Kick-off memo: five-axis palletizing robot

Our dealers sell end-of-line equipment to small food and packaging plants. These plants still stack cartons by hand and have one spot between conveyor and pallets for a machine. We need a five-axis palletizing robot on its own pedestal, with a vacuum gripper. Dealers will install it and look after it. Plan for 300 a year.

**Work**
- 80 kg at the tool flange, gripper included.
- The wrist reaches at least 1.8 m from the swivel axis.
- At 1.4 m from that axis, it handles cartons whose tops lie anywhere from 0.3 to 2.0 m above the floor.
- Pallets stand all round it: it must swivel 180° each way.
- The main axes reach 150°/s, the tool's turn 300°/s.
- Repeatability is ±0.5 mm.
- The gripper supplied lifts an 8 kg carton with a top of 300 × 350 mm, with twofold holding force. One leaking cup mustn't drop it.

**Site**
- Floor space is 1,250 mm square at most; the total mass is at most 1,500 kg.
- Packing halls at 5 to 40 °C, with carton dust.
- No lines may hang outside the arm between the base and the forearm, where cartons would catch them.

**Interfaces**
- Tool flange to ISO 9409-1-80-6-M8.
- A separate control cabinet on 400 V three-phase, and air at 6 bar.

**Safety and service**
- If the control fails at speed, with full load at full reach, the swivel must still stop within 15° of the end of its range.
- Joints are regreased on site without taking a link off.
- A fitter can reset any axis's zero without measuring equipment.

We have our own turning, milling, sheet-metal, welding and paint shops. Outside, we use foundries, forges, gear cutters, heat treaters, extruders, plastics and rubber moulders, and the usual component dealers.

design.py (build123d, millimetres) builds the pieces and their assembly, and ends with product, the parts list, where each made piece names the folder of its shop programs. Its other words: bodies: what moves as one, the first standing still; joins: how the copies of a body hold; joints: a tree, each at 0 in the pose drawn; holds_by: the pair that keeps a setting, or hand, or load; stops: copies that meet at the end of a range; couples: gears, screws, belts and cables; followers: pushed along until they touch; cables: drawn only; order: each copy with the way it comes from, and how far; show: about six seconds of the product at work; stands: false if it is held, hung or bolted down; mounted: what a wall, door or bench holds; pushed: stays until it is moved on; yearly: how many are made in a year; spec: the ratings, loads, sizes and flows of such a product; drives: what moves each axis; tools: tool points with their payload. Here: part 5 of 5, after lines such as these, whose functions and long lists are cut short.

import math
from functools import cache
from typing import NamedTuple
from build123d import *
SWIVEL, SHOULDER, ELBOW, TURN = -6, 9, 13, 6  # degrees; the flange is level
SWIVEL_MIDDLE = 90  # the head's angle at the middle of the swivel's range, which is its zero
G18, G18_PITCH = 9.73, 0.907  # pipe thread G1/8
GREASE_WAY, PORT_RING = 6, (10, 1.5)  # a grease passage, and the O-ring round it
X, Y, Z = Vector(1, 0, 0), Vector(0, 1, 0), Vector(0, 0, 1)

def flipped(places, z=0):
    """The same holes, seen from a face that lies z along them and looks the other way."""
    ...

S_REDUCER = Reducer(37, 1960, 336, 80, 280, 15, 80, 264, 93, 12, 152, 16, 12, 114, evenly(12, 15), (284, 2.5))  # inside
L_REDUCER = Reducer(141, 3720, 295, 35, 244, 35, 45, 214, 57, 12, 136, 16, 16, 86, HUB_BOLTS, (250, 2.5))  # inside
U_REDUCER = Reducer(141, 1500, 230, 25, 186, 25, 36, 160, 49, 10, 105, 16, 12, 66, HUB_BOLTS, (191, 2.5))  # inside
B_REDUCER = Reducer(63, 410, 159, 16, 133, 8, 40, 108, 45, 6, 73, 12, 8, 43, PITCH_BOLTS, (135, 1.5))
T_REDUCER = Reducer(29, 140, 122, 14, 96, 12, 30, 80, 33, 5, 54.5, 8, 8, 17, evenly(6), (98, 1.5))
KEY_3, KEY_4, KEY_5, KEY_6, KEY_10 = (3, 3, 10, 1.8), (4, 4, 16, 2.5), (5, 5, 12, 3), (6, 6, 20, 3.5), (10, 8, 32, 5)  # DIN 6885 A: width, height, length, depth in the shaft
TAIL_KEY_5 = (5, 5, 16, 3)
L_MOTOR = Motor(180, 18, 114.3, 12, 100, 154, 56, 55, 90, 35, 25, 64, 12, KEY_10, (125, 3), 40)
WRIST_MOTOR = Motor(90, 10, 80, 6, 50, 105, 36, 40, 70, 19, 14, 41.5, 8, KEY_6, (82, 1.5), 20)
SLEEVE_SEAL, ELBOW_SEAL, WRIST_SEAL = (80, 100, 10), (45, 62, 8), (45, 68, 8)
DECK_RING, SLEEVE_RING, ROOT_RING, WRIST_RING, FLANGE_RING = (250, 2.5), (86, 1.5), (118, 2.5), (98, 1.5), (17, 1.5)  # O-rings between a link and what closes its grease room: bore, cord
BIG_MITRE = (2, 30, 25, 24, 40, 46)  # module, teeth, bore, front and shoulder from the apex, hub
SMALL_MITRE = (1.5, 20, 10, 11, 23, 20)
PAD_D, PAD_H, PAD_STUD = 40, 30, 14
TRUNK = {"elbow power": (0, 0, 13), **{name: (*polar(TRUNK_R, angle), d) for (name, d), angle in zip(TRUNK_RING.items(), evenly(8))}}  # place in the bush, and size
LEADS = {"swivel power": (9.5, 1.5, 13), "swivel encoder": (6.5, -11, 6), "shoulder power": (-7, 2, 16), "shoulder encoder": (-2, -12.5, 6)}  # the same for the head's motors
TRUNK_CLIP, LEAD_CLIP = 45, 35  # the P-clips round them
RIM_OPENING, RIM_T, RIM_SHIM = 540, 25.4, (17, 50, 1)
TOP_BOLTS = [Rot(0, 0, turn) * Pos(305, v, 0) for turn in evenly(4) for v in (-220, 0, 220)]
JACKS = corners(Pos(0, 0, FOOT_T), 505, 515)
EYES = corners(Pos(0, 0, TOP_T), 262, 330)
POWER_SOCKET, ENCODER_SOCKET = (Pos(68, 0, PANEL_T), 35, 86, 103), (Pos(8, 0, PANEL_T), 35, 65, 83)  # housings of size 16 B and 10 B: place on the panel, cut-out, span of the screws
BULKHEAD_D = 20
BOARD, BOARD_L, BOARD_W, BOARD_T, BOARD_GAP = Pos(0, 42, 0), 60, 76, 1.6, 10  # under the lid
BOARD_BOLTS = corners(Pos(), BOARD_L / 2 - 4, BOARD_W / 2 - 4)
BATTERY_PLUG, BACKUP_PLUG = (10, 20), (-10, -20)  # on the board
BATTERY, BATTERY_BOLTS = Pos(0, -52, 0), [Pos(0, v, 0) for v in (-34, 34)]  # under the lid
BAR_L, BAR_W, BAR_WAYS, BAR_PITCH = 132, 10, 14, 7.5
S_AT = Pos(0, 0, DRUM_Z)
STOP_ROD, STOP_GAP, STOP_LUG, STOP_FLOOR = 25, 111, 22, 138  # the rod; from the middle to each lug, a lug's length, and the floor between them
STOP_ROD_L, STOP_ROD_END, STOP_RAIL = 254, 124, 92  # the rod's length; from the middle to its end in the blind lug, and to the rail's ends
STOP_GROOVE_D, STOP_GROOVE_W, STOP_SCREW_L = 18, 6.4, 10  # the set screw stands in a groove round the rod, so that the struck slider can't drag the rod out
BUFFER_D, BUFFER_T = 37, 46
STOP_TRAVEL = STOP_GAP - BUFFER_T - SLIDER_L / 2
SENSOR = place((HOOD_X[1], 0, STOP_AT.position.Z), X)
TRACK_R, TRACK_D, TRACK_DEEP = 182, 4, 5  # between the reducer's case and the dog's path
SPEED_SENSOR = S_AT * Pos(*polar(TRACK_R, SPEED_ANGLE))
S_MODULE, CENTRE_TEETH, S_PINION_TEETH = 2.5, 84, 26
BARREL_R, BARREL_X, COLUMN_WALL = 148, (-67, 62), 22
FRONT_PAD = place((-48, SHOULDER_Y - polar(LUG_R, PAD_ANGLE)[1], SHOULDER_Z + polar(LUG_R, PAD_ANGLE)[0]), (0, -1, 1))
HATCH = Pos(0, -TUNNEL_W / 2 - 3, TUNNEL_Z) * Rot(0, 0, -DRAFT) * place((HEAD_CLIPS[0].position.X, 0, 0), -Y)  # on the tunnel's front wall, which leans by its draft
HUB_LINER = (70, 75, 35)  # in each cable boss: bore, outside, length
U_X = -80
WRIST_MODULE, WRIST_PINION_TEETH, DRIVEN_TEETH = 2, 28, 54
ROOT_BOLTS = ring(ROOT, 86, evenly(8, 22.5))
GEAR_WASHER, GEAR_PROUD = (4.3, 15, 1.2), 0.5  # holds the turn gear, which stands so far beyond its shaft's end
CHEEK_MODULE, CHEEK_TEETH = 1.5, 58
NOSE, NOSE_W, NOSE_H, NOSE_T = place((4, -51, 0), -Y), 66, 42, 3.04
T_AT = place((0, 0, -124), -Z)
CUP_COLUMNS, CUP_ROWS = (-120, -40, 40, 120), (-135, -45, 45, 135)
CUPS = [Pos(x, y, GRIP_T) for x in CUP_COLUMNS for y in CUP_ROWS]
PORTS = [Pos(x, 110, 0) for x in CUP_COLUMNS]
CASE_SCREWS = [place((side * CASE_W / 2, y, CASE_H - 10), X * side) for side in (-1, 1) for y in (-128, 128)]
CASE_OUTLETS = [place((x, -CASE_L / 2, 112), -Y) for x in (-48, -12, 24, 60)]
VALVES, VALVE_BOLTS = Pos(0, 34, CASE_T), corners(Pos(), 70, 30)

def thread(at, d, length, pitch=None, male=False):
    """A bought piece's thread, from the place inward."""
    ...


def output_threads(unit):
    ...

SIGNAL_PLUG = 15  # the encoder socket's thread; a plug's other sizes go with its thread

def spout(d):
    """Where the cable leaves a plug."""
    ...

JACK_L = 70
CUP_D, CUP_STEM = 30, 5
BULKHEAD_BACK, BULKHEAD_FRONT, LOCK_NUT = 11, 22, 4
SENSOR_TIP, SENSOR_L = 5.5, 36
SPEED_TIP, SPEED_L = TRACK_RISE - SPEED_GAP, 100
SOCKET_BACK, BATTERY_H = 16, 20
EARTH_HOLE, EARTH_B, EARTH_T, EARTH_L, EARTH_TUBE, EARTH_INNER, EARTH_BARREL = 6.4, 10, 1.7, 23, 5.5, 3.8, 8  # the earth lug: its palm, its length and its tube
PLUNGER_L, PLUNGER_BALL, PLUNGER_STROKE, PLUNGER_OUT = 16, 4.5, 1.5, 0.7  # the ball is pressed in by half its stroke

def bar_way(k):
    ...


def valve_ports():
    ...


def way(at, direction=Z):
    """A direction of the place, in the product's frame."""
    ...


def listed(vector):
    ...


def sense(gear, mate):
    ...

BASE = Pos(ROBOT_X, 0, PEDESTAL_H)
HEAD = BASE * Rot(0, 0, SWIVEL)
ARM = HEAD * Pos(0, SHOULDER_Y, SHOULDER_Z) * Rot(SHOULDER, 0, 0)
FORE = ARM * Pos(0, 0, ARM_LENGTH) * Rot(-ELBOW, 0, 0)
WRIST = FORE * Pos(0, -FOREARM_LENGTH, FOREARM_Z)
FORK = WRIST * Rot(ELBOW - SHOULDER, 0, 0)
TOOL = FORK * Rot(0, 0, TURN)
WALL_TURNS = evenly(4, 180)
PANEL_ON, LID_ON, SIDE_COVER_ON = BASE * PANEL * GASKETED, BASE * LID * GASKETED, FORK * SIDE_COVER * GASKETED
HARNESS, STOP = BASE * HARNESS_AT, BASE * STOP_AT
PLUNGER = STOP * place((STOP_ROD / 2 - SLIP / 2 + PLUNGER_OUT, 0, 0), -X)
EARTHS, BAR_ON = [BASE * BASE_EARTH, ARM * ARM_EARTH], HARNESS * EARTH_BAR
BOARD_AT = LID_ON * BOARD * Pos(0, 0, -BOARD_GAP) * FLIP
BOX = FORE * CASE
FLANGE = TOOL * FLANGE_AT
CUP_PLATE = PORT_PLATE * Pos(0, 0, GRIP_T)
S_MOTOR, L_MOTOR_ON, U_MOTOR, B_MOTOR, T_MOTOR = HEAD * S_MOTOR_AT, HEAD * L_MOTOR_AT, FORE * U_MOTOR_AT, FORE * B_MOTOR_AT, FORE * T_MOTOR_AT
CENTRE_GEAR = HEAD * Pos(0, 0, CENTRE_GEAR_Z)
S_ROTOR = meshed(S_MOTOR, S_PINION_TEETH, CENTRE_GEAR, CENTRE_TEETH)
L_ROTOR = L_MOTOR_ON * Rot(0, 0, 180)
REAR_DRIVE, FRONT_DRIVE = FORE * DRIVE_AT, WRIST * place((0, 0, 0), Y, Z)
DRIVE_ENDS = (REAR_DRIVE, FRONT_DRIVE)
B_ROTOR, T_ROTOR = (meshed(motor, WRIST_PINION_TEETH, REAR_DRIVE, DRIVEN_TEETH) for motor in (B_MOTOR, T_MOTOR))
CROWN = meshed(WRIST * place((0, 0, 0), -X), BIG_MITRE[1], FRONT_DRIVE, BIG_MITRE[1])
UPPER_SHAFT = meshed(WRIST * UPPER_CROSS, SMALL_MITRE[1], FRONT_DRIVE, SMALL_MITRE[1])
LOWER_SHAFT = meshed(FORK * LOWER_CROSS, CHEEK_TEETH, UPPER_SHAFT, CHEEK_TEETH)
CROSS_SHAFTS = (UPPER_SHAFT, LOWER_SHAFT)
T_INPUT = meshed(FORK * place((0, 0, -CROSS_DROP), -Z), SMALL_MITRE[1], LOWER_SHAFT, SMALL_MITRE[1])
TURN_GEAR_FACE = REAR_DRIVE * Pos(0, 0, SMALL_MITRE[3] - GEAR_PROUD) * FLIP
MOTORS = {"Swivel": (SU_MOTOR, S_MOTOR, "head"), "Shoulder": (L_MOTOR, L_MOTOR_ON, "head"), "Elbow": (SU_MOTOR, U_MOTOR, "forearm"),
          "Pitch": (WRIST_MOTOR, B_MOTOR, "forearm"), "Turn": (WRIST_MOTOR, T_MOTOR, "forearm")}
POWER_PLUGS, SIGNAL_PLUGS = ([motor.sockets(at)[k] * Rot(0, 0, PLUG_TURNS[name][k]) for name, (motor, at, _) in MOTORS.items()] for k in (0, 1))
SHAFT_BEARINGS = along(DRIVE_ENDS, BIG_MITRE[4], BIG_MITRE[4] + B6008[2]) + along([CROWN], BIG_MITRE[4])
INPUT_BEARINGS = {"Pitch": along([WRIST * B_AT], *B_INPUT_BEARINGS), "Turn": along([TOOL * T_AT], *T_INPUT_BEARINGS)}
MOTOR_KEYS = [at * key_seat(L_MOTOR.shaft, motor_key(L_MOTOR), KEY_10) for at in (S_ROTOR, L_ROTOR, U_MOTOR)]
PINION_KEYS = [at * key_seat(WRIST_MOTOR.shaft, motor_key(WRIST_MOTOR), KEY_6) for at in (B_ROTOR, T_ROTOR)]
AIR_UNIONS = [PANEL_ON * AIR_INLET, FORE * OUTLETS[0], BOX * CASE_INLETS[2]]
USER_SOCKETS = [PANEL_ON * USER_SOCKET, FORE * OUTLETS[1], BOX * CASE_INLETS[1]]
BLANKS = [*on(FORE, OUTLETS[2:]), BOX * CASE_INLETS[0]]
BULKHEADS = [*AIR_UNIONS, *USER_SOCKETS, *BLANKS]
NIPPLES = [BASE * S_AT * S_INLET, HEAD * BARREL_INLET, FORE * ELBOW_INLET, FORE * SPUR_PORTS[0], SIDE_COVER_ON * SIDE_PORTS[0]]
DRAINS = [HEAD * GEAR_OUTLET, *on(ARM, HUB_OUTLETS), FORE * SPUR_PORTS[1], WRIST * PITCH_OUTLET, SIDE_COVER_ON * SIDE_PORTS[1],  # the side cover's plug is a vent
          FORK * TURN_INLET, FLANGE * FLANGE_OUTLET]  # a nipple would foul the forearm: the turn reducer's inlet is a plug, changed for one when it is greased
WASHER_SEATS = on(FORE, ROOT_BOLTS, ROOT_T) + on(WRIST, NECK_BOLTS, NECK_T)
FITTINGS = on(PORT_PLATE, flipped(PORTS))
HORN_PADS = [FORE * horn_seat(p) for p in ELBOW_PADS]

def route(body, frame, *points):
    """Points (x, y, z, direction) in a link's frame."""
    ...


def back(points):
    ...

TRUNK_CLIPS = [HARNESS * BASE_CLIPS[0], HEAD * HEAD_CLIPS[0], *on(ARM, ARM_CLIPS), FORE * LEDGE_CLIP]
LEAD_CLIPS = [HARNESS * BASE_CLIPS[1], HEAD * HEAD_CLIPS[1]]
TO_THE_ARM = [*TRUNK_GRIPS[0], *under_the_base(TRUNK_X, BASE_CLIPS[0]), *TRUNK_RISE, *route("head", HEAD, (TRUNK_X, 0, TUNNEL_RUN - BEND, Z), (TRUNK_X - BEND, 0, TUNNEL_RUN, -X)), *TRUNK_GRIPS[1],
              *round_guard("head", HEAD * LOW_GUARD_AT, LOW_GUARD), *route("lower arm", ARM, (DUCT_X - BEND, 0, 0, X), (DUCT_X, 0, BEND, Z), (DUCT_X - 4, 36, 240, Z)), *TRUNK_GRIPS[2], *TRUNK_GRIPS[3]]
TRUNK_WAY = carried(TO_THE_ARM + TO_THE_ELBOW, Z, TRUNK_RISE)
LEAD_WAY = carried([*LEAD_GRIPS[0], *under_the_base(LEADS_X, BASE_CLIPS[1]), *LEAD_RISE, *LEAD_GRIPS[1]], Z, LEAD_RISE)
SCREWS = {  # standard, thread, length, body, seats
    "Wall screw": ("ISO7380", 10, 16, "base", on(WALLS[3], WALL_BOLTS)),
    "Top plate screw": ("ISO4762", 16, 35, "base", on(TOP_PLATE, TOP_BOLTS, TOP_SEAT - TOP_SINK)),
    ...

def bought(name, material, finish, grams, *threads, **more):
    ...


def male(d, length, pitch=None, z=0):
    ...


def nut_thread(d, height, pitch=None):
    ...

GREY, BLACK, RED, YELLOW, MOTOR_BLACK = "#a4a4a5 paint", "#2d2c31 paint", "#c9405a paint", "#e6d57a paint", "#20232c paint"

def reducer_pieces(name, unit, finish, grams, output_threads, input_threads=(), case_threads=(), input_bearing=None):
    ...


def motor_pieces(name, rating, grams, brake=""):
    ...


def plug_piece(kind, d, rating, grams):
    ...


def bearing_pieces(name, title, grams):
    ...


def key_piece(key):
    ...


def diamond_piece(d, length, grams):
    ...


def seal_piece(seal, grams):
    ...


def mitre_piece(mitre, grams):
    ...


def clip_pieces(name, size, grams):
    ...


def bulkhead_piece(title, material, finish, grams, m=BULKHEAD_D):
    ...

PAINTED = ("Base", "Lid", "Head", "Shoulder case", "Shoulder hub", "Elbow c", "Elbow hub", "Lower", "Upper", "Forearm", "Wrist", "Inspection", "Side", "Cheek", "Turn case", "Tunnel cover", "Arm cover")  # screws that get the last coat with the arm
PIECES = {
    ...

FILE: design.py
    **reducer_pieces("Pitch", B_REDUCER, GREY, (2350, 3140, 150, 8, 14), [], input_bearing=6805),
    **reducer_pieces("Turn", T_REDUCER, GREY, (1100, 1575, 48, 7, 14), output_threads(T_REDUCER), input_bearing=6001),
    **motor_pieces("Swivel", "3 kW 19 N m", (10500, 4300, 4000, 500), " 45 N m (for emergency stops, on within 60 ms)"), **motor_pieces("Shoulder", "5.5 kW 35 N m", (15500, 6200, 4500, 500)), **motor_pieces("Elbow", "3 kW 19 N m", (10500, 4300, 4000, 500)),
    **motor_pieces("Pitch", "1 kW 3.2 N m", (2900, 1200, 1100, 300)), **motor_pieces("Turn", "1 kW 3.2 N m", (2900, 1200, 1100, 300)),
    **{f"{name} O-ring": {"bought": "ORING {}x{}".format(*size)}
       for name, size in (("Motor", L_MOTOR.o_ring), ("Wrist motor", WRIST_MOTOR.o_ring), ("Sleeve", SLEEVE_RING), ("Red plate", DECK_RING), ("Forearm", ROOT_RING), ("Pitch output", WRIST_RING),
                          ("Port", PORT_RING), ("Flange", FLANGE_RING))},
    # The thin bearings are pressed on one ring only, by less than their C3 play; the other ring slides in, with a retaining compound that lets go for service.
    # The small ones are pressed on their shafts, by the inner ring, and then slide into their bores by hand; in the hollow shafts, which turn, they get the same compound.
    **bearing_pieces("Large", "ball bearing 6008-2RS, 40 x 68 x 15", (70, 120)), **bearing_pieces("Small", "ball bearing 6001-2RS C3, 12 x 28 x 8", (7, 14)),
    **bearing_pieces("Sleeve", "thin section bearing 80 x 100 x 10, radial, C3, 15 kN", (60, 85)),
    **bearing_pieces("Fork", "thin section bearing 60 x 78 x 10, radial, C3, sealed both sides, 11.4 kN", (43, 60)),
    "Large circlip": bought("bore circlip DIN 472 68 x 2.5, groove 71 x 2.65", "spring steel", "blackened spring steel", 18, flexible=True),
    "Small circlip": bought("bore circlip DIN 472 28 x 1.2, groove 29.4 x 1.3", "spring steel", "blackened spring steel", 1.8, flexible=True),
    "Sleeve seal": seal_piece(SLEEVE_SEAL, 60), "Forearm seal": seal_piece(ELBOW_SEAL, 25), "Wrist seal": seal_piece(WRIST_SEAL, 34),
    "Pitch mitre gear": mitre_piece(BIG_MITRE, 190), "Turn mitre gear": mitre_piece(SMALL_MITRE, 30),
    "Motor key": key_piece(KEY_10), "Pinion key": key_piece(KEY_6), "Outer tube key": key_piece(TAIL_KEY_5), "Inner tube key": key_piece(KEY_4), "Pitch train key": key_piece(KEY_5), "Turn train key": key_piece(KEY_3),
    **{name: {"bought": f"{standard} M{m}x{length}{' 12.9' * (standard == 'ISO4762')}", **({"finish": GREY} if name.startswith(PAINTED) else {})} for name, (standard, m, length, _, _) in SCREWS.items()},
    **{name: {"bought": "{} M{}x{} 8.8".format(*SCREWS[name]), "finish": "zinc steel"} for name in ("Earth screw", "Arm earth screw")},
    "Earth washer": bought("serrated lock washer DIN 6798 A M6, 6.4 x 11 x 0.7, zinc-plated", "spring steel", "zinc steel", 0.4),
    "Earth bar": bought(f"earth terminal bar, {BAR_WAYS} ways to 16 mm2, a screw each, {BAR_L} x {BAR_W} x {BAR_W}, 100 A", "brass", "brass", 105),
    "Top plate shim": bought("peelable laminated shim ring {} x {} x {}, steel, layers of 0.05".format(*RIM_SHIM), "steel", "steel", 13),
    "Turn gear washer": bought("mudguard washer {} x {} x {}".format(*GEAR_WASHER), "steel", "zinc steel", 1.5),
    "Base dowel": {"bought": "ISO2338 12x40"}, "Head dowel": {"bought": "ISO2338 12x30"}, "Diamond dowel": diamond_piece(12, 30, 21), "Hub dowel": diamond_piece(10, 24, 11.5),
    "Forearm dowel": {"bought": "ISO2338 8x22"}, "Wrist dowel": {"bought": "ISO2338 8x20"}, "Pitch dowel": diamond_piece(8, 24, 7.4), "Flange dowel": diamond_piece(6, 14, 2.4), "Tool dowel": diamond_piece(8, 24, 7.4),
    "Levelling screw": {"bought": f"ISO4017 M20x{JACK_L}"}, "Levelling nut": {"bought": "ISO4032 M20"}, "Clinch nut": {"bought": "CLINCH M4"},
    "Swivel pinion washer": bought("extra large washer ISO7094 M12, 13.5 x 44 x 4", "steel", "zinc steel", 43), "Pinion washer": bought("large washer ISO7093 M8, 8.4 x 24 x 2", "steel", "zinc steel", 6),
    "Eye bolt": bought("eye bolt DIN580 M16, 700 kg, steel C15E, zinc-plated", "forged steel C15E", "zinc steel", 273, male(16, 27)),
    "Stop pad": bought("urethane stop buffer 40 x 30, stud M10", "rubber", "#9a9a9b plastic", 70, male(10, PAD_STUD)),
    "Stop rod": bought(f"precision shaft {STOP_ROD} f7 x {STOP_ROD_L}, hardened, hard-chromed, with a set screw groove {STOP_GROOVE_D} x {STOP_GROOVE_W}", "hardened shaft steel", "chrome", 965),
    "Stop rod screw": {"bought": f"ISO4026 M6x{STOP_SCREW_L}"},
    "Stop buffer": bought(f"crush buffer ring {BUFFER_D} x {STOP_ROD - 0.5} x {BUFFER_T}, co-polyester, for one emergency stop: 1000 J over 28 mm at 36 kN", "TPE", "#9a9a9b plastic", 34),
    "Plunger body": bought("ball plunger M8 x 16, slot, steel, 15 to 30 N, with nylon thread lock patch", "mild steel", "blackened steel", 4.8, male(8, PLUNGER_L)),
    "Plunger ball": bought("ball plunger M8 x 16, slot, steel, 15 to 30 N, with nylon thread lock patch", "hardened steel", "hardened steel", 0.4),
    "Hub liner": bought("plastic sleeve bush {} x {} x {}, cotton phenolic".format(*HUB_LINER), "phenolic laminate", "brown plastic", 28),
    **clip_pieces("Trunk", TRUNK_CLIP, (24, 6)), **clip_pieces("Lead", LEAD_CLIP, (20, 4.7)),
    "Hard washer": {"bought": "ISO7089 M10", "finish": GREY}, "Turn shim": bought("shim ring 10 x 16 x 0.5, steel, DIN 988", "spring steel", "steel", 0.5),
    "Grease nipple": bought("cone-headed lubricating nipple M10x1", "steel", "zinc steel", 8, male(10, 5.5, 1)),
    "Drain plug": bought("taper screw plug DIN906 M10x1, steel, hexagon socket 5", "steel", "zinc steel", 4, male(10, 8, 1)),
    "Power socket": bought("heavy-duty modular socket, size 16 B, crimp contacts: 12 poles of 690 V 40 A, 16 of 400 V 10 A, and earth", "aluminium", "zinc steel", 330),
    "Encoder socket": bought("heavy-duty rectangular socket, size 10 B, crimp contacts: 42 poles of 250 V 10 A", "aluminium", "zinc steel", 190),
    "Power plug": plug_piece("motor", L_MOTOR.plug, "6 poles, 630 V 75 A", 420), "Wrist power plug": plug_piece("motor", WRIST_MOTOR.plug, "6 poles, 630 V 15 A", 75),
    "Encoder plug": plug_piece("encoder", SIGNAL_PLUG, "10 poles, 50 V 3 A", 35),
    "Earth lug": bought("bare ring terminal 6 mm2, M6", "copper, tinned", "tin", 2.1),
    "Blanking plug": bulkhead_piece("blanking plug M20 x 1.5, nylon", "PA6", "black plastic", 5),
    "User socket": bulkhead_piece("circular panel socket M20, keyed, 24 poles, 30 V 2 A", "brass", "nickel", 45),
    "Air union": bulkhead_piece("bulkhead air union M20, 10 mm tube, 10 bar", "brass", "nickel", 60),
    "Tube gland": bulkhead_piece("gland M12 x 1.5 for 6 mm tube, nylon", "PA6", "grey plastic", 4, 12),
    "Bulkhead nut": bought("lock nut M20 x 1.5", "brass", "nickel", 6, nut_thread(BULKHEAD_D, LOCK_NUT, 1.5)),
    "Gland nut": bought("lock nut M12 x 1.5", "brass", "nickel", 4, nut_thread(12, LOCK_NUT, 1.5)),
    "Sensor nut": bought("lock nut M12 x 1", "brass", "nickel", 4, nut_thread(12, LOCK_NUT, 1)),
    "Overrun sensor": bought("inductive safety sensor M12, 24 V, two channels, 4 mm range", "brass", "nickel", 25, male(12, SENSOR_L, 1, SENSOR_TIP)),
    "Overspeed sensor": bought(f"gear-tooth speed sensor M12 x 1 x {SPEED_L}, 24 V, two independent channels, 0 to 15 kHz, for holes from {TRACK_D} mm in steel, range 2 mm",
                               "stainless steel", "steel", 60, male(12, SPEED_L, 1, SPEED_TIP)),
    "Standoff": bought("brass spacer M3 x 10, tapped through", "brass", "brass", 1.6, nut_thread(3, BOARD_GAP)),
    "Battery": bought("lithium thionyl chloride battery pack 3.6 V 8 Ah, fused, in its holder", "ABS", "black plastic", 95, *[thread(p, 3, 7) for p in BATTERY_BOLTS]),
    "Valve island": bought("vacuum ejector island, 4 stations, 24 V 8 W, each with supply valve, blow-off release valve, check valve and vacuum switch", "aluminium", "aluminium", 1400, *[thread(p, 5, 11) for p in flipped(VALVE_BOLTS)]),
    "Push-in fitting": bought("push-in pneumatic fitting G1/8, 6 mm tube, straight, 10 bar", "brass", "nickel", 13, male(G18, 6, G18_PITCH)),
    "Cup stem": bought("bellows suction cup 30 mm, 2.5 folds, nitrile, G1/8 male, 25 N", "brass", "blackened steel", 12, male(G18, 7.5, G18_PITCH)),
    "Suction cup": bought("bellows suction cup 30 mm, 2.5 folds, nitrile, G1/8 male, 25 N", "rubber NBR", "black rubber", 4, flexible=True),
}


# ================================================================ product: bodies, joins and joints
def copies(name, *numbers):
    return [f"{name}-{n}" for n in numbers]


def first(*names):
    return [f"{name}-1" for name in names]


def every(name, places):
    return copies(name, *range(1, len(places) + 1))


def motor_case(name):
    return first(f"{name} stator", f"{name} brake", f"{name} encoder")


def clamps(name, *numbers):
    return [copy for part in ("clip band", "clip liner", "bush") for copy in copies(f"{name} {part}", *numbers)]


def rings(size, side, *numbers):
    return copies(f"{size} bearing {side} ring", *numbers)


BODIES = {
    "base": first("Base"),
    "stop slider": first("Stop slider", "Plunger body", "Plunger ball"),
    "head": [*first("Turning head", "Red plate", "Overrun dog", "Swivel reducer output", "Cable sleeve", "Sleeve liner", "Sleeve bearing inner ring", "Sleeve seal", "Shoulder reducer case", "Shoulder reducer O-ring", "Lower guard"),
             *first("Sleeve O-ring", "Red plate O-ring", "Tunnel cover", "Drain plug", "Head dowel"), "Diamond dowel-2", "Grease nipple-2", *clamps("Trunk", 2), *clamps("Lead", 2),
             *motor_case("Swivel"), *motor_case("Shoulder"), *[c for name in ("Stop pad", "Motor O-ring", "Power plug", "Encoder plug") for c in copies(name, 1, 2)]],
    "lower arm": [*first("Lower arm", "Shoulder reducer output", "Elbow reducer output"), *[c for name in ("Arm cover", "Hub dowel", "Hub liner", "Port O-ring") for c in copies(name, 1, 2)],
                  *copies("Drain plug", 2, 3), *clamps("Trunk", 3, 4), "Earth lug-2", "Earth washer-2"],
    "forearm": [*first("Elbow housing", "Elbow reducer case", "Elbow reducer O-ring", "Elbow cover", "Upper guard", "Forearm", "Forearm dowel", "Forearm seal", "Wrist housing", "Wrist dowel", "Wrist seal", "Inspection cover",
                       "Pitch reducer output", "Pivot sleeve", "Fork bearing inner ring", "Valve box", "Valve box lid", "Valve island", "Forearm O-ring", "Inspection gasket", "Pitch output O-ring", "Pitch dowel"),
                *motor_case("Elbow"), *motor_case("Pitch"), *motor_case("Turn"), "Motor O-ring-3", *copies("Wrist motor O-ring", 1, 2), "Power plug-3", *copies("Wrist power plug", 1, 2), *copies("Encoder plug", 3, 4, 5),
                *every("Large bearing outer ring", SHAFT_BEARINGS), *rings("Small", "outer", 5, 6), *copies("Large circlip", 1, 2), "Small circlip-3", *copies("Grease nipple", 3, 4), *copies("Drain plug", 4, 5), *every("Clinch nut", CASE_SCREWS),
                *clamps("Trunk", 5), *every("Hard washer", WASHER_SEATS), *copies("Stop pad", 3, 4), *rings("Pitch input", "outer", 1, 2),
                *every("Tube gland", CASE_OUTLETS), *every("Gland nut", CASE_OUTLETS), *copies("Air union", 2, 3), *copies("User socket", 2, 3), *every("Blanking plug", BLANKS), *copies("Bulkhead nut", 2, 3, 5, 6, 7, 8, 9)],
    "fork": [*first("Wrist fork", "Pitch reducer case", "Pitch reducer O-ring", "Side gasket", "Side cover", "Cheek gasket", "Cheek cover", "Fork bearing outer ring", "Cross sleeve", "Turn reducer case", "Turn reducer O-ring"),
             *rings("Small", "outer", 7, 8), "Small circlip-4", "Grease nipple-5", *copies("Drain plug", 6, 7)],
    "tool": ["Drain plug-8", *rings("Turn input", "outer", 1, 2), *first("Tool flange", "Flange O-ring", "Turn reducer output", "Flange dowel", "Tool dowel", "Gripper adapter", "Port plate", "Cup plate"), *every("Channel seal", CUP_COLUMNS), *every("Push-in fitting", PORTS), *every("Cup stem", CUPS), *every("Suction cup", CUPS)],
    "centre gear": first("Centre gear", "Swivel reducer input", "Sleeve bearing outer ring"),
    "swivel rotor": first("Swivel rotor", "Swivel pinion", "Swivel pinion washer", "Motor key"),
    "shoulder rotor": [*first("Shoulder rotor", "Shoulder reducer input"), "Motor key-2"],
    "elbow rotor": [*first("Elbow rotor", "Elbow reducer input"), "Motor key-3"],
    "crown": [*first("Crown shaft", "Pitch reducer input"), "Pitch mitre gear-2", "Pitch shim-2", *copies("Pitch train key", 3, 4), *rings("Large", "inner", 5), *rings("Pitch input", "inner", 1, 2)],
    "pitch tube": [*first("Outer tube", "Pitch gear", "Pitch mitre gear", "Pitch shim"), *[c for name in ("Hollow shaft", "Outer collar", "Outer tube key", "Pitch train key", "Small circlip") for c in copies(name, 1, 2)],
                   *rings("Large", "inner", 1, 2, 3, 4), *rings("Small", "outer", 1, 2, 3, 4)],
    "pitch rotor": first("Pitch rotor", "Wrist pinion", "Pinion key", "Pinion washer"),
    "turn input": ["Turn reducer input-1", "Turn mitre gear-4", "Turn shim-4", "Turn train key-5", *rings("Turn input", "inner", 1, 2)],
    "lower cross shaft": ["Cross shaft-2", "Cheek gear-2", "Turn mitre gear-3", "Turn shim-3", *copies("Turn train key", 4, 7), *rings("Small", "inner", 7, 8)],
    "upper cross shaft": ["Cross shaft-1", "Cheek gear-1", "Turn mitre gear-2", "Turn shim-2", *copies("Turn train key", 3, 6), *rings("Small", "inner", 5, 6)],
    "turn tube": [*first("Inner tube", "Turn gear", "Turn gear washer", "Turn mitre gear", "Turn shim"), *[c for name in ("Inner shaft", "Inner collar", "Inner tube key", "Turn train key") for c in copies(name, 1, 2)], *rings("Small", "inner", 1, 2, 3, 4)],
    "turn rotor": ["Turn rotor-1", "Wrist pinion-2", "Pinion key-2", "Pinion washer-2"],
}
for role, (_, _, _, carrier_body, seats) in SCREWS.items():
    BODIES[carrier_body] += every(role, seats)

PRESSED = {  # the seat, and what is pressed onto or into it
    "Top plate-1": ["Base dowel-1", "Diamond dowel-1"], "Red plate-1": ["Head dowel-1", "Diamond dowel-2"], "Cable sleeve-1": first("Sleeve liner"), "Lower arm-1": copies("Hub liner", 1, 2) + copies("Hub dowel", 1, 2),
    "Centre gear-1": first("Sleeve bearing outer ring"), "Turning head-1": first("Sleeve seal"),
    "Stop rod-1": copies("Stop buffer", 1, 2), "Valve box-1": every("Clinch nut", CASE_SCREWS),
    "Elbow housing-1": first("Forearm dowel", "Forearm O-ring"), "Forearm-1": first("Forearm seal"), "Wrist housing-1": first("Wrist dowel", "Pitch dowel", "Wrist seal"), "Tool flange-1": first("Flange dowel", "Tool dowel"),
    "Hollow shaft-1": ["Outer tube key-1", *rings("Large", "inner", 1, 2)], "Hollow shaft-2": ["Pitch mitre gear-1", "Outer tube key-2", *rings("Large", "inner", 3, 4)],
    "Inner shaft-1": ["Inner tube key-1", *rings("Small", "inner", 1, 2)], "Inner shaft-2": ["Turn mitre gear-1", "Inner tube key-2", *rings("Small", "inner", 3, 4)],
    "Crown shaft-1": ["Pitch mitre gear-2", *rings("Large", "inner", 5)], "Turn reducer input-1": ["Turn mitre gear-4"],
    "Cross shaft-1": ["Cheek gear-1", "Turn mitre gear-2", *rings("Small", "inner", 5, 6)], "Cross shaft-2": ["Cheek gear-2", "Turn mitre gear-3", *rings("Small", "inner", 7, 8)],
    "Pivot sleeve-1": first("Fork bearing inner ring"),
}
WALL_NAMES = copies("Pedestal wall", 1, 2, 3) + first("Cable wall")
JOINS = [[name, other, "weld"] for k, name in enumerate(WALL_NAMES) for other in ("Foot plate-1", "Pedestal rim-1", WALL_NAMES[k - 1])]
JOINS += [[piece, seat, "press"] for seat, pieces in PRESSED.items() for piece in pieces]
JOINS += [["Sleeve bearing inner ring-1", "Cable sleeve-1", "glue"], ["Fork bearing outer ring-1", "Wrist fork-1", "glue"], ["Pitch gear-1", "Hollow shaft-1", "glue"]]
JOINS += [["Turn gear-1", "Inner shaft-1", "glue"], ["Sleeve liner-1", "Cable sleeve-1", "snap"]]
JOINS += [[f"Small bearing outer ring-{k + 1}", f"Hollow shaft-{k // 2 + 1}", "glue"] for k in range(4)]
JOINS += [[f"{name} collar-{n}", f"{name} tube-1", "solder"] for name in ("Outer", "Inner") for n in (1, 2)]  # silver braze
JOINS += [[f"{name} bush-{k + 1}", f"{name} clip liner-{k + 1}", "clamp"] for name, clips in (("Trunk", TRUNK_CLIPS), ("Lead", LEAD_CLIPS)) for k in range(len(clips))]


def hinge(name, parent, moves, at, axis=Z, ends=None, drawn_at=0):
    return {"name": name, "type": "hinge", "on": parent, "moves": moves, "at": listed(at.position), "axis": listed(way(at, axis)), **({"range": [end - drawn_at for end in ends]} if ends else {})}


def spins(body, parent, at):
    return hinge(body, parent, body, at)


def geared(follows, at, teeth, drive, mate, mate_teeth, *between):
    return {"follows": follows, "drive": drive, "ratio": sense(at, mate) * mate_teeth / teeth, "between": list(between)}


def reduced(follows, joint, ratio, name, part):
    return {"follows": follows, "drive": joint, "ratio": ratio, "between": first(f"{name} reducer input", f"{name} reducer {part}"), "unit": True}


def drive(name, rated, peak, speed, **more):
    return {"joint": name.lower(), "by": first(f"{name} stator", f"{name} rotor"), "rated": rated, "peak": peak, "speed": speed, "brake": True, **more}


# ================================================================ product: cables
def leaving(body, at, z=0):
    return route(body, at, (0, 0, z, Z))


def entering(body, at, z=0):
    return route(body, at, (0, 0, z, -Z))


def cable(d, finish, *stretches):
    return {"d": d, "finish": finish, "through": [[body, listed(at), listed(heading)] for points in stretches for body, at, heading in points]}

def line(name, finish, start, *rest, reach=None):
    """One line of the harness: from the connector box along its bundle, through its own hole in every bush, and on."""
    (u, v, d), bundle = (TRUNK[name], TRUNK_WAY) if name in TRUNK else (LEADS[name], LEAD_WAY)
    return cable(d, finish, start, [point for body, at in bundle[:reach] for point in route(body, at, (u, v, 0, Z))], *rest)


def power_pin(u, v):
    return entering("base", PANEL_ON * POWER_SOCKET[0] * Pos(u, v, 0), -SOCKET_BACK)


def signal_pin(k, side=1):
    return entering("base", PANEL_ON * ENCODER_SOCKET[0] * Pos(8 * side * (-1) ** k, 8 * (k - 3), 0), -SOCKET_BACK)


def earth_lug_end(k):
    return route(("base", "lower arm")[k], EARTHS[k], (EARTH_L - EARTH_B / 2, 0, EARTH_TUBE / 2, -X))


def bar_end(k):
    return entering("base", BAR_ON * bar_way(k))


def earth_tails(name, k, core):
    """A power cable's earth core and its screen leave the sheath at the base's bush, each for a way of its own on the earth bar."""
    (u, v, d), bundle = (TRUNK[name], TRUNK_WAY) if name in TRUNK else (LEADS[name], LEAD_WAY)
    return [cable(size, finish, route("base", bundle[0][1], (u, v + side * d / 4, 0, -Z)), route("base", BAR_ON * bar_way(k + step), (0, 15, 26, -Y)), bar_end(k + step))
            for step, side, size, finish in ((0, -1, core, EARTH_WIRE), (1, 1, 2, "tin"))]


def power_end(k):
    return entering("head" if k < 2 else "forearm", POWER_PLUGS[k] * spout((L_MOTOR if k < 3 else WRIST_MOTOR).plug))


def signal_end(k):
    return entering("head" if k < 2 else "forearm", SIGNAL_PLUGS[k] * spout(SIGNAL_PLUG))


def behind(body, bulkhead):
    return entering(body, bulkhead, -BULKHEAD_BACK)


def in_base(*points):
    return route("base", BASE, *points)


def in_head(*points):
    return route("head", HEAD, *points)


def in_forearm(*points):
    return route("forearm", FORE, *points)


def board_plug(u, v, heading):
    return route("base", BOARD_AT, (u, v, BOARD_T + 8, heading))


def blue_tube(k, top, *down):
    """A free loop over the wrist."""
    return cable(6, "#3a6ea5 plastic", leaving("forearm", BOX * valve_ports()[k]), *[leaving("forearm", BOX * CASE_OUTLETS[k], z) for z in (-BULKHEAD_BACK, BULKHEAD_FRONT)],
                 route("forearm", WRIST, (*top, (0.3, -0.7, -0.6))), route("tool", TOOL, *down), entering("tool", FITTINGS[k], 19))


RUBBER, RED_HOSE, EARTH_WIRE = "black rubber", "#7a2f3a plastic", "#9bb53a plastic"
CABLES = [
    line("swivel power", RUBBER, power_pin(-7, 26), in_head((-38, 33, 464, (-1, 0.9, 0.5))), power_end(0)),
    line("swivel encoder", RUBBER, signal_pin(0), in_head((9, 35, 480, (-0.3, 1, 1))), signal_end(0)),
    line("shoulder power", RUBBER, power_pin(-7, 4), in_head((74, -27, 433, (1, -0.1, 0))), power_end(1)),
    line("shoulder encoder", RED_HOSE, signal_pin(2), in_head((70, -10, 412, X), (150, -12, 372, (1, 0, -0.5)), (225, -45, 350, X), (256, -70, 420, Z)), signal_end(1)),
    line("elbow power", RUBBER, power_pin(7, -12), power_end(2)),
    line("elbow encoder", RUBBER, signal_pin(5), in_forearm((201, -112, 131, (0.3, 0.7, -1))), signal_end(2)),
    line("pitch power", RUBBER, power_pin(7, -35), in_forearm((108, -108, 230, (-1, 0.7, 0.3))), power_end(3)),
    line("pitch encoder", RUBBER, signal_pin(1), in_forearm((158, -63, 225, (-0.3, 1, 0.1)), (67, 38, 231, (-1, 0.3, 0))), signal_end(3)),
    line("turn power", RUBBER, power_pin(-7, -35), in_forearm((167, -90, 234, (-0.4, 1, 0.2))), power_end(4)),
    line("turn encoder", RUBBER, signal_pin(3), in_forearm((152, -60, 215, (-0.3, 1, 0.2))), signal_end(4)),
    line("user", RUBBER, behind("base", USER_SOCKETS[0]), in_forearm((184, -103, 121, (-0.3, 0.3, -1)), (163, -93, 35, (-0.1, 0.1, -1))), back(behind("forearm", USER_SOCKETS[1]))),
    line("air", RED_HOSE, behind("base", AIR_UNIONS[0]), in_forearm((145, -124, 146, (-0.6, 1, -1)), (126, -87, 62, (0, 0.1, -1))), back(behind("forearm", AIR_UNIONS[1]))),
    line("earth", EARTH_WIRE, back(bar_end(8)) + in_base((-288, -4, 76, -Z)), route("lower arm", ARM, (-220, -6, 634, Z), (-226, 5, 648, (-0.4, 1, 0))), earth_lug_end(1), reach=len(TO_THE_ARM)),
    cable(10, RED_HOSE, leaving("forearm", AIR_UNIONS[1], BULKHEAD_FRONT), in_forearm((165, -300, 42, (0.25, -1, 0.25)), (180, -420, 85, (-0.1, -1, 0.6)), (110, -520, 190, (-0.7, -0.7, 0.6))), entering("forearm", AIR_UNIONS[2], BULKHEAD_FRONT)),
    cable(8, RED_HOSE, leaving("forearm", USER_SOCKETS[1], BULKHEAD_FRONT), in_forearm((180, -300, 32, (0.2, -1, 0.25)), (188, -418, 66, (-0.1, -1, 0.6)), (85, -510, 180, (-0.8, -0.6, 0.6))), entering("forearm", USER_SOCKETS[2], BULKHEAD_FRONT)),
    cable(10, RED_HOSE, behind("forearm", AIR_UNIONS[2]), route("forearm", BOX * VALVES, (64, 40, 16, -Y))),
    cable(8, RUBBER, behind("forearm", USER_SOCKETS[2]), route("forearm", BOX * VALVES, (36, 40, 16, -Y))),
    blue_tube(0, (-15, -85, 155), (5, -150, 10, -Z), (-40, -135, -125, (-1, 0.3, -0.7))), blue_tube(1, (68, -95, 140), (70, -160, 15, (-0.2, 0, -1))),
    blue_tube(2, (88, -100, 136), (75, -165, -5, (-0.1, 0, -1))), blue_tube(3, (110, -100, 134), (161, -162, -2, -Z)),
    cable(3.5, RUBBER, entering("base", BASE * SENSOR, SENSOR_TIP - SENSOR_L), in_base((-290, -8, 130, (-1, -0.3, -1))), back(signal_pin(4))),
    cable(4.5, RUBBER, entering("base", BASE * SPEED_SENSOR, SPEED_TIP - SPEED_L), in_base((-190, 94, 72, -X), (-270, 88, 80, (-1, -0.2, 0.2)), (-315, 35, 100, (-0.3, -1, 0.1))), back(signal_pin(6, -1))),
    *[cable(1.5, finish, route("base", LID_ON * BATTERY, (BATTERY_PLUG[0] + u, 20, -BATTERY_H, -Z), (BATTERY_PLUG[0] + u, 50, -BATTERY_H - 24, Y)), board_plug(BATTERY_PLUG[0] + u, BATTERY_PLUG[1], -Z))
      for u, finish in ((-1, RED_HOSE), (1, RUBBER))],
    cable(4, RUBBER, board_plug(*BACKUP_PLUG, Z), in_base((-285, 88, 135, (1, 0.5, -1)), (-255, 65, 110, -Y), (-305, 10, 128, (-1, -0.6, -0.2))), back(signal_pin(6))),  # slack to lift the lid by
    cable(4, EARTH_WIRE, power_pin(8, 30), bar_end(1)),
    cable(4, EARTH_WIRE, back(bar_end(0)), in_base((-284, -66, 82, -Y), (-250, -86, 66, X)), earth_lug_end(0)),
    *[tail for sizes in (("pitch power", 2, 2), ("turn power", 4, 2), ("elbow power", 6, 3), ("swivel power", 9, 3), ("shoulder power", 11, 4)) for tail in earth_tails(*sizes)],
]


# ================================================================ product: order of assembly
def put(names, at=Pos(), travel=60, side=Z):
    """They come in along the place's z, or along another of its sides."""
    return {"put": [names] if isinstance(names, str) else names, "from": listed(way(at, side)), "travel": travel}


def led(names, at, *moves):
    """They leave their place by several straight moves, given in its frame."""
    return {"put": [names] if isinstance(names, str) else names, "path": [listed(way(at, move)) for move in moves]}


def start(*names):
    return {"put": list(names)}


def group(name, *steps):
    return {"group": name, "steps": list(steps)}


def driven(name, *numbers):
    _, _, length, _, seats = SCREWS[name]
    return put(copies(name, *numbers) or every(name, seats), seats[numbers[0] - 1 if numbers else 0], length + 10)


def bearing(size, number):
    return rings(size, "inner", number) + rings(size, "outer", number)


def reducer(name):
    bearings = bearing(f"{name} input", 1) + bearing(f"{name} input", 2) if name in INPUT_BEARINGS else []
    return start(*first(*(f"{name} reducer {part}" for part in ("case", "output", "input"))), *bearings)


def plug_steps(k):
    name = f"Power plug-{k + 1}" if k < 3 else f"Wrist power plug-{k - 2}"
    power = led(name, HEAD, -24 * Z, 200 * X) if k == 1 else put(name, POWER_PLUGS[k], 18)  # the shoulder's hangs over the head's flange
    return [power, put(f"Encoder plug-{k + 1}", SIGNAL_PLUGS[k], 12)]


def motor_steps(k, key, key_at, o_ring, *more):
    name = list(MOTORS)[k]
    at = MOTORS[name][1]
    return [group(f"{name} motor", start(*motor_case(name), f"{name} rotor-1"), put(o_ring, at, 80), put(key, key_at, 12), *more),
            put(f"@{name} motor", at, 100, -Z), driven(f"{name} motor screw")]


def wrist_motor_steps(n):
    rotor, name = (B_ROTOR, T_ROTOR)[n - 1], ("Pitch", "Turn")[n - 1]
    return motor_steps(n + 2, f"Pinion key-{n}", PINION_KEYS[n - 1], f"Wrist motor O-ring-{n}", put(f"Wrist pinion-{n}", rotor), put(f"Pinion washer-{n}", rotor), driven(f"{name} pinion screw"))


def shaft_steps(n, shims=(), gears=()):
    """Both shafts of one end of the drive, with their bearings."""
    at = DRIVE_ENDS[n - 1]
    return [group(f"inner shaft {n}", start(f"Inner shaft-{n}"), put(bearing("Small", 2 * n - 1), at, 50, -Z), put(bearing("Small", 2 * n), at)),
            group(f"drive end {n}", start(f"Hollow shaft-{n}"), put(bearing("Large", 2 * n), at, 60, -Z), put(bearing("Large", 2 * n - 1), at, 40, -Z), put(f"@inner shaft {n}", at, 110),
                  put(f"Small circlip-{n}", at, 50), *shims, put([f"{name} key-{n}" for name in ("Outer tube", "Inner tube", "Pitch train", "Turn train")], at, 10, X), *gears)]


def cross_steps(n, *more):
    """A cartridge: both its gears are pressed on at the bench, with the shaft's other end backed."""
    at = CROSS_SHAFTS[n - 1]
    return [group(f"cross shaft {n}", start(f"Cross shaft-{n}"), put(bearing("Small", 2 * n + 3), at, 30, -Z), put(bearing("Small", 2 * n + 4), at, 30)),
            group(f"cross drive {n}", start(("Pivot sleeve-1", "Cross sleeve-1")[n - 1]), *more, put(f"@cross shaft {n}", at, 80), put(f"Small circlip-{n + 2}", at, 30),
                  put(f"Turn shim-{n + 1}", at, 20, -Z), put(copies("Turn train key", n + 2, n + 5), at, 10, X), put(f"Turn mitre gear-{n + 1}", at, 20, -Z), put(f"Cheek gear-{n}", at, 20))]


def tube_steps(name):
    return [group(f"{name} tube", start(f"{name} tube-1"), *[put(f"{name} collar-{k + 1}", at, 30, -Z) for k, at in enumerate(DRIVE_ENDS)]), put(f"@{name} tube", REAR_DRIVE, 720)]


def nipple_step(n):
    return put(f"Grease nipple-{n}", NIPPLES[n - 1], 12)


def drain_step(n):
    return put(f"Drain plug-{n}", DRAINS[n - 1], 12)


def clamp_group(name, n):
    """The bush is put round the harness, and the clip round the bush."""
    at = (TRUNK_CLIPS if name == "Trunk" else LEAD_CLIPS)[n - 1]
    return group(f"{name} clamp {n}", start(f"{name} clip band-{n}", f"{name} clip liner-{n}"), put(f"{name} bush-{n}", at, 20, Y))


def clamp_steps(name, n, screw, number, *path):
    at = (TRUNK_CLIPS if name == "Trunk" else LEAD_CLIPS)[n - 1]
    return [clamp_group(name, n), led(f"@{name} clamp {n}", at, *path), driven(screw, number)]


def bulkhead_steps(*numbers):
    names = every("Air union", AIR_UNIONS) + every("User socket", USER_SOCKETS) + every("Blanking plug", BLANKS)
    at = BULKHEADS[numbers[0] - 1]
    return [put([names[n - 1] for n in numbers], at, 20), put(copies("Bulkhead nut", *numbers), at, 14, -Z)]


ORDER = [
    start("Foot plate-1"), *[put(name, Rot(0, 0, turn), 200, Y) for name, turn in zip(WALL_NAMES, WALL_TURNS)], put("Pedestal rim-1"), driven("Wall screw"),
    put(every("Top plate shim", TOP_BOLTS)), put("Top plate-1"), driven("Top plate screw"),
    put(every("Eye bolt", EYES)), put(every("Levelling nut", JACKS)), put(every("Levelling screw", JACKS), travel=80), put(["Base dowel-1", "Diamond dowel-1"]),
    put("Base-1"), driven("Base screw"),
    put("Overrun sensor-1", BASE * SENSOR, 40, -Z), put("Sensor nut-1", BASE * SENSOR, 12), put("Overspeed sensor-1", travel=20), put("Sensor nut-2", travel=SPEED_L),
    group("slider", start("Stop slider-1"), put(first("Plunger body", "Plunger ball"), PLUNGER, 16, -Z)),
    put("@slider"), put(copies("Stop buffer", 1, 2)), put("Stop rod-1", STOP, STOP_ROD_L + 15, Y), put("Stop rod screw-1", travel=12),

    group("swivel reducer", reducer("Swivel"), put(first("Swivel reducer O-ring", "Sleeve O-ring"), side=-Z), put("Cable sleeve-1", travel=200, side=-Z), driven("Sleeve screw"),
          put("Sleeve liner-1", travel=200, side=-Z), nipple_step(1)),
    put("@swivel reducer"), driven("Swivel case screw"), put("Red plate O-ring-1", travel=100),
    group("red plate", start("Red plate-1"), put("Overrun dog-1", side=-Z), driven("Dog screw"), put(["Head dowel-1", "Diamond dowel-2"])),
    put("@red plate", travel=100), driven("Red plate screw"), put("Centre gear-1"), driven("Centre gear screw"), put(bearing("Sleeve", 1)),
    group("head", start("Turning head-1"), put("Sleeve seal-1", side=-Z), put("Stop pad-1"), put("Stop pad-2", HEAD * FRONT_PAD, 20), drain_step(1), nipple_step(2)),
    put("@head", travel=80), driven("Head screw"), driven("Head boss screw"),

    group("shoulder reducer", reducer("Shoulder"), put("Shoulder reducer O-ring-1", HEAD, 80, X), put("Port O-ring-1", HEAD, 10, -X)), put("@shoulder reducer", HEAD, 80, -X), driven("Shoulder case screw"),
    group("lower arm", start("Lower arm-1"), put(copies("Hub dowel", 1, 2), ARM, 20, X), put(copies("Hub liner", 1, 2), ARM, 40, -X), drain_step(2), drain_step(3)),
    put("@lower arm", HEAD, 160, -X), driven("Shoulder hub screw"),
    *motor_steps(1, "Motor key-2", MOTOR_KEYS[1], "Motor O-ring-2"),

    group("elbow reducer", reducer("Elbow"), put("Elbow reducer O-ring-1", FORE, 90, X), put("Port O-ring-2", FORE, 10, -X)),
    group("elbow", start("Elbow housing-1"), put("@elbow reducer", FORE, 90, -X), driven("Elbow case screw"), put("Forearm dowel-1", FORE, 20, -Y), nipple_step(3), nipple_step(4), drain_step(4),
          *[put(f"Stop pad-{k + 3}", at, 20) for k, at in enumerate(HORN_PADS)]),
    put("@elbow", FORE, 60, X), driven("Elbow hub screw"), *motor_steps(2, "Motor key-3", MOTOR_KEYS[2], "Motor O-ring-3"),

    *shaft_steps(1),
    group("forearm", start("Forearm-1"), put("Forearm seal-1", REAR_DRIVE, 60, -Z), put("@drive end 1", REAR_DRIVE, 130, -Z), put("Large circlip-1", REAR_DRIVE, 40, -Z),
          put("Pitch gear-1", REAR_DRIVE, 40, -Z), put("Turn gear-1", REAR_DRIVE, 20, -Z), put("Turn gear washer-1", TURN_GEAR_FACE, 5), driven("Turn gear screw")),
    put("Forearm O-ring-1", REAR_DRIVE, 20), put("@forearm", REAR_DRIVE, 140), put(every("Hard washer", ROOT_BOLTS), REAR_DRIVE, 50), driven("Forearm screw"),
    *wrist_motor_steps(1), *wrist_motor_steps(2), *tube_steps("Inner"), *tube_steps("Outer"),

    *shaft_steps(2, [put("Pitch shim-1", FRONT_DRIVE, 40, -Z), put("Turn shim-1", FRONT_DRIVE, 20, -Z)], [put("Pitch mitre gear-1", FRONT_DRIVE, 40, -Z), put("Turn mitre gear-1", FRONT_DRIVE, 20, -Z)]),
    *cross_steps(1, put(bearing("Fork", 1), FORK, 60, -X)), *cross_steps(2),
    group("turn reducer", reducer("Turn"), put("Turn reducer O-ring-1", FORK, 40), put("Turn shim-4", FORK, 20), put("Turn train key-5", T_INPUT, 10, X), put("Turn mitre gear-4", FORK, 20)),
    group("fork", start("Wrist fork-1"), put("@turn reducer", FORK, 40, -Z), driven("Turn case screw"), put("@cross drive 2", FORK, 100, X), driven("Cross sleeve screw"), drain_step(7)),
    group("crown", start("Crown shaft-1"), put(bearing("Large", 5), CROWN, 40, -Z), put("Pitch shim-2", CROWN, 30, -Z), put(copies("Pitch train key", 3, 4), CROWN, 10, X), put("Pitch mitre gear-2", CROWN, 30, -Z)),
    group("pitch reducer", reducer("Pitch"), put(first("Pitch reducer O-ring", "Pitch output O-ring"), FORK, 40, X)),
    group("wrist", start("Wrist housing-1"), put("@drive end 2", FRONT_DRIVE, 120), put("Large circlip-2", FRONT_DRIVE, 90), put("Wrist seal-1", FRONT_DRIVE, 90), put("Wrist dowel-1", FRONT_DRIVE, 20),
          put("Inspection gasket-1", WRIST * NOSE, 10), put("Inspection cover-1", WRIST * NOSE, 10), driven("Inspection screw"), drain_step(5), put("@fork", FORK, 170, -Z),
          put("@cross drive 1", FORK, 100, X), driven("Pivot sleeve screw"),
          put("Cheek gasket-1", FORK, 10, X), put("Cheek cover-1", FORK, 10, X), driven("Cheek screw"),
          put("@crown", FORK, 100, -X), put("Pitch dowel-1", FORK, 70, -X), put("@pitch reducer", FORK, 70, -X), driven("Pitch output screw"), driven("Pitch case screw"),
          put("Side gasket-1", FORK, 10, -X), put("Side cover-1", FORK, 10, -X), driven("Side cover screw"), nipple_step(5), drain_step(6)),
    put("@wrist", REAR_DRIVE, 70),
    *[led(copies(name, n, n + 1), WRIST, 55 * Y, side * 80 * Z) for name, number in (("Hard washer", 9), ("Wrist screw", 1)) for n, side in ((number, -1), (number + 2, 1))],
    group("flange", start("Tool flange-1"), put("Flange dowel-1", FLANGE, 14, -Z), drain_step(8)), put("Flange O-ring-1", FLANGE, 10), put("@flange", FLANGE, 10), driven("Flange screw"),

    put("Lower guard-1", HEAD, 40, -X), driven("Lower guard screw"), put("Upper guard-1", FORE, 40, -X), driven("Upper guard screw"),
    # The harness is laid now, with both guards on, no clamp in and every cover off. Its lines, with bare crimp contacts at their lower ends, are drawn in one by one on a cord,
    # from the elbow and the head down and out of the connector plate's window. The clamps follow from the base upward, each on the lines' marks, which leave a joint untwisted at its middle.
    group("harness plate", start("Harness plate-1"), put("Earth bar-1", BAR_ON, 20), driven("Earth bar screw"),
          *clamp_steps("Trunk", 1, "Harness clip screw", 1, 20 * Z), *clamp_steps("Lead", 1, "Harness clip screw", 2, 20 * Z)),
    led("@harness plate", BASE, -20 * X, 7 * Z, -160 * X), driven("Harness plate screw"),
    put("Earth lug-1", EARTHS[0], 170), put("Earth washer-1", EARTHS[0], 170), driven("Earth screw"),
    *clamp_steps("Trunk", 2, "Tunnel clip screw", 1, 140 * Z), *clamp_steps("Lead", 2, "Tunnel clip screw", 2, 3 * Z, 10 * X, -30 * Y, 80 * Z),
    led("Earth lug-2", ARM, 10 * X, Vector(0, -16, -26), 130 * X), put("Earth washer-2", ARM, 130, X), driven("Arm earth screw"),
    *[step for n in (3, 4) for step in clamp_steps("Trunk", n, "Arm clip screw", n - 2, 130 * Z)], *clamp_steps("Trunk", 5, "Ledge clip screw", 1, 80 * Z),
    # The swivel motor stands in front of the leads' clip, so it comes after it.
    *motor_steps(0, "Motor key-1", MOTOR_KEYS[0], "Motor O-ring-1", put("Swivel pinion-1", S_ROTOR), put("Swivel pinion washer-1", S_ROTOR), driven("Swivel pinion screw")),
    *[step for k in range(len(MOTORS)) for step in plug_steps(k)],
    put("Tunnel cover-1", HEAD * HATCH, 20), driven("Tunnel cover screw"), put(copies("Arm cover", 1, 2), ARM, 10, X), driven("Arm cover screw"),
    group("elbow cover", start("Elbow cover-1"), *bulkhead_steps(2, 5, 7, 8)), put("@elbow cover", FORE, 300, X), driven("Elbow cover screw"),
    group("connector plate", start("Connector plate-1"), put(first("Power socket", "Encoder socket"), PANEL_ON, 20), driven("Socket screw"), *bulkhead_steps(1, 4)),
    put("Panel gasket-1", PANEL_ON, 10), put("@connector plate", PANEL_ON, 30), driven("Panel screw"),
    group("lid", start("Base lid-1"), put(every("Standoff", BOARD_BOLTS) + first("Battery"), side=-Z), driven("Standoff screw"), driven("Battery screw"), put("Battery board-1", side=-Z), driven("Board screw")),
    put("Lid gasket-1", travel=5), put("@lid", travel=40), driven("Lid screw"),

    group("valve box", start("Valve box-1"), put(copies("Clinch nut", 1, 2), BOX, 10, X), put(copies("Clinch nut", 3, 4), BOX, 10, -X), *bulkhead_steps(3, 6, 9),
          put(every("Tube gland", CASE_OUTLETS), BOX, 20, -Y), put(every("Gland nut", CASE_OUTLETS), BOX, 14, Y), put("Valve island-1", BOX, 180), driven("Valve screw")),
    put("@valve box", BOX), driven("Valve box screw"), put("Valve box lid-1", BOX, 30), driven("Box lid screw", 1, 2), driven("Box lid screw", 3, 4),
    put("Tool dowel-1", FLANGE, 20), put("Gripper adapter-1", FLANGE, 20), driven("Adapter screw"),
    group("gripper", start("Cup plate-1"), put(every("Channel seal", CUP_COLUMNS), FLANGE, 10, -Z), put("Port plate-1", FLANGE, 10, -Z), driven("Cup plate screw"), put(every("Push-in fitting", PORTS), FLANGE, 10, -Z),
          put(every("Cup stem", CUPS) + every("Suction cup", CUPS), FLANGE, 12)),
    put("@gripper", FLANGE, 20), driven("Gripper screw"),
]


def pose(swivel, shoulder, elbow, turn, seconds):
    """The pitch keeps the gripper level."""
    return {"move": {"swivel": swivel, "shoulder": shoulder, "elbow": elbow, "pitch": elbow - shoulder, "turn": turn}, "seconds": seconds}


product = {
    "name": "Five-axis palletizing robot, 80 kg, on a pedestal",
    "yearly": 300,
    "pieces": PIECES,
    "bodies": BODIES,
    "joins": JOINS,
    "joints": [
        hinge("swivel", "base", "head", BASE * S_AT, Z, (-180, 180), SWIVEL - SWIVEL_MIDDLE),  # the overrun sensor trips at 181, and the stop's buffer is met at 182.3
        hinge("shoulder", "head", "lower arm", ARM * Pos(BARREL_X[0], 0, 0), X, (-90, 135), SHOULDER),  # the arm meets its pads at -96 and 138
        hinge("elbow", "lower arm", "forearm", FORE * Pos(U_X, 0, 0), -X, (-80, 205), ELBOW),  # against the lower arm, which its pads meet at -81 and 206; with the shoulder's lean it covers -170 to 251 against the floor
        hinge("pitch", "forearm", "fork", FORK, X, (-110, 120), 90 + ELBOW - SHOULDER),  # against the forearm; in work the controller holds the flange within 15 of level, and beyond -72 this gripper would meet the valve box
        hinge("turn", "fork", "tool", TOOL * T_AT, -Z, (-360, 360), TURN),  # the robot's own range; with this gripper the cell's soft limits are set to 90 each way, which its four tubes follow
        {"name": "swivel stop", "type": "slide", "on": "base", "moves": "stop slider", "at": listed(STOP.position), "axis": [0, 1, 0], "range": [-STOP_TRAVEL, STOP_TRAVEL], "holds_by": first("Plunger ball", "Stop rod")},
        spins("centre gear", "head", CENTRE_GEAR), spins("swivel rotor", "head", S_ROTOR), spins("shoulder rotor", "head", L_ROTOR), spins("elbow rotor", "forearm", U_MOTOR),
        spins("crown", "forearm", CROWN), spins("pitch tube", "forearm", FRONT_DRIVE), spins("pitch rotor", "forearm", B_ROTOR),
        spins("turn input", "fork", T_INPUT), spins("lower cross shaft", "fork", LOWER_SHAFT), spins("upper cross shaft", "forearm", UPPER_SHAFT),
        spins("turn tube", "forearm", FRONT_DRIVE), spins("turn rotor", "forearm", T_ROTOR),
    ],
    "followers": [{"joint": "swivel stop", "between": first("Stop slider", "Overrun dog"), "pushed": True}],
    "stops": [{"joint": "swivel stop", "at": side * STOP_TRAVEL, "between": ["Stop slider-1", f"Stop buffer-{n}"]} for n, side in ((1, -1), (2, 1))],

    "couples": [
        reduced("centre gear", "swivel", -S_REDUCER.ratio, "Swivel", "output"),
        geared("swivel rotor", S_ROTOR, S_PINION_TEETH, "centre gear", CENTRE_GEAR, CENTRE_TEETH, "Swivel pinion-1", "Centre gear-1"),
        reduced("shoulder rotor", "shoulder", -L_REDUCER.ratio, "Shoulder", "output"),
        reduced("elbow rotor", "elbow", -U_REDUCER.ratio, "Elbow", "output"),
        reduced("crown", "pitch", -B_REDUCER.ratio, "Pitch", "case"),
        geared("pitch tube", FRONT_DRIVE, BIG_MITRE[1], "crown", CROWN, BIG_MITRE[1], "Pitch mitre gear-1", "Pitch mitre gear-2"),
        geared("pitch rotor", B_ROTOR, WRIST_PINION_TEETH, "pitch tube", FRONT_DRIVE, DRIVEN_TEETH, "Wrist pinion-1", "Pitch gear-1"),
        reduced("turn input", "turn", T_REDUCER.ratio, "Turn", "output"),
        geared("lower cross shaft", LOWER_SHAFT, SMALL_MITRE[1], "turn input", T_INPUT, SMALL_MITRE[1], "Turn mitre gear-3", "Turn mitre gear-4"),
        # Cheek gear-2 rides on the fork and rolls round Cheek gear-1, so the train from here to the turn motor follows the sum of turn and pitch,
        # and the controller adds the pitch to that motor's command. A couple takes one drive, so only the turn is listed
        geared("upper cross shaft", UPPER_SHAFT, CHEEK_TEETH, "lower cross shaft", LOWER_SHAFT, CHEEK_TEETH, "Cheek gear-1", "Cheek gear-2"),
        geared("turn tube", FRONT_DRIVE, SMALL_MITRE[1], "upper cross shaft", UPPER_SHAFT, SMALL_MITRE[1], "Turn mitre gear-1", "Turn mitre gear-2"),
        geared("turn rotor", T_ROTOR, WRIST_PINION_TEETH, "turn tube", FRONT_DRIVE, DRIVEN_TEETH, "Wrist pinion-2", "Turn gear-1"),
    ],
    # Ratings: the lesser of the reducer's and of motor x ratio x 0.8. A speed is the most that the axis reaches, with the arm drawn in; the controller slows it
    # by load and reach, to what the motor's power gives: 80 kg at full reach is lifted at 80 degrees a second. Near the swivel's ends its ramps stay under the overspeed trip.
    "drives": [drive("Swivel", 1800, 4900, 170), drive("Shoulder", 3700, 9300, 170), drive("Elbow", 1500, 3750, 170), drive("Pitch", 300, 900, 170), drive("Turn", 110, 280, 350, **{"with": "pitch"})],
    # The payload is the flange's. The sixteen cups of this gripper hold 400 N, or 20 kg with a margin of two; with an outer circuit emptied by a leak, that margin is kept only up to 8.7 kg.
    "tools": [{"on": "Tool flange-1", "at": listed(FLANGE.position), "payload_kg": 80}],
    # Electrics. The cabinet (three-phase 400 V, 4 kVA on average, with five amplifiers, the stop circuit and a breaker or fuse for each rail) is left out; its two cables end at the base's sockets.
    #   Motor rail, 400 V AC from the amplifiers, through the power socket. The windings give 1.4 N m an ampere (the swivel's 1.6) and 340 V at top speed. Each power cable is screened,
    #   good for 90 C, and holds three phases, earth and a brake pair:
    #     shoulder     25 A rated, 59 A peak; 6 mm2, 16 across; two 40 A poles a phase in the socket; 75 A plug
    #     swivel       12 A rated, 32 A peak; 2.5 mm2, 13 across; one 40 A pole a phase; 75 A plug
    #     elbow        14 A rated, 24 A peak; 2.5 mm2, 13 across; one 40 A pole a phase; 75 A plug
    #     pitch, turn  2.3 A rated, 6.6 A peak; 0.75 mm2, 10 across; one 10 A pole a phase; 15 A plugs
    #   That is 12 poles of 40 A and, with the brakes' 10, 16 of 10 A. The leads' crimp contacts latch in the sockets once the harness is laid.
    #   Earth: 6 mm2 from the power socket to the earth bar, which has a way for each conductor: for the core and the screen of each power cable (to the motors, and so to the head
    #     and the elbow housing), and for a 6 mm2 lead each to the base and to the lower arm, whose lugs lie on bare, faced bosses under serrated washers. That is 13 of its 14 ways.
    #   Brake rail, 24 V DC, 4 A, from the cabinet's brake outputs: one pair in each power cable. The stop buttons, the gate and the overrun sensor
    #     open two contactors in series, which cut the motor rail and the brake rail. The sensor conducts only while the stop's slider covers it, as it does
    #     over the swivel's whole range; past 181 degrees on either side, or with a broken lead, it opens, and stays so until the slider is pushed back.
    #     The overspeed sensor's two channels go to a safety speed relay (PL d) in the same circuit, which works without the controller and the encoders. It has both rails cut within 30 ms
    #     of the first pulse that comes faster than 30 Hz: that is 156 degrees a second at 124 on either side, falling to 60 at 180. It also opens if the channels disagree or a lead breaks.
    #   Encoder rail, 5 V DC, 1 A, from the amplifiers, through the encoder socket: one cable to each encoder plug, with the serial pair.
    #   Back-up rail, 3.6 V DC, 1 mA, from the battery through the battery board's diodes to the encoder socket, and on in the encoder cables.
    #   Sensor rail, 24 V DC, 2 A, from the cabinet's I/O board: the overrun and overspeed sensors through the encoder socket; the four supply valves and the four release valves (8 outputs of 1 W)
    #     and the four vacuum switches (4 inputs) through 14 of the 24 poles of the user sockets in the base, the elbow cover and the valve box.
    #   Air, 6 bar: from the union in the base through those in the elbow cover and the valve box to the ejectors; four tubes take the vacuum to the cups.
    #     To let go, the supply valves shut and the release valves blow into the tubes, until the vacuum switches drop out.
    "cables": CABLES,
    "order": ORDER,
    "show": [pose(-60, 35, -5, -60, 1.2), pose(-60, 62, 5, -60, 0.7), pose(-60, 25, 0, -60, 0.7), pose(125, 20, 0, 80, 1.6), pose(125, 70, 10, 80, 0.9), pose(125, 15, 0, 80, 0.7), pose(0, 0, 0, 0, 1.2)],
    "stands": False,
    "mounted": first("Foot plate"),
    "spec": {"grams": 1360000,
             "mates": [["Tool flange-1", "PCD 80"]],
             "loads": [{"on": "Tool flange-1", "newtons": 785, "way": [0, 0, -1], "at": listed(FLANGE.position)}],
             "flows": [{"of": "air", "bar": 0.8, "in": listed((CUP_PLATE * CUPS[k * len(CUP_ROWS)] * Pos(0, 0, CUP_STEM)).position), "out": listed((fitting_at * Pos(0, 0, 10)).position), "bore": 3}
                       for k, fitting_at in enumerate(FITTINGS)]},
}
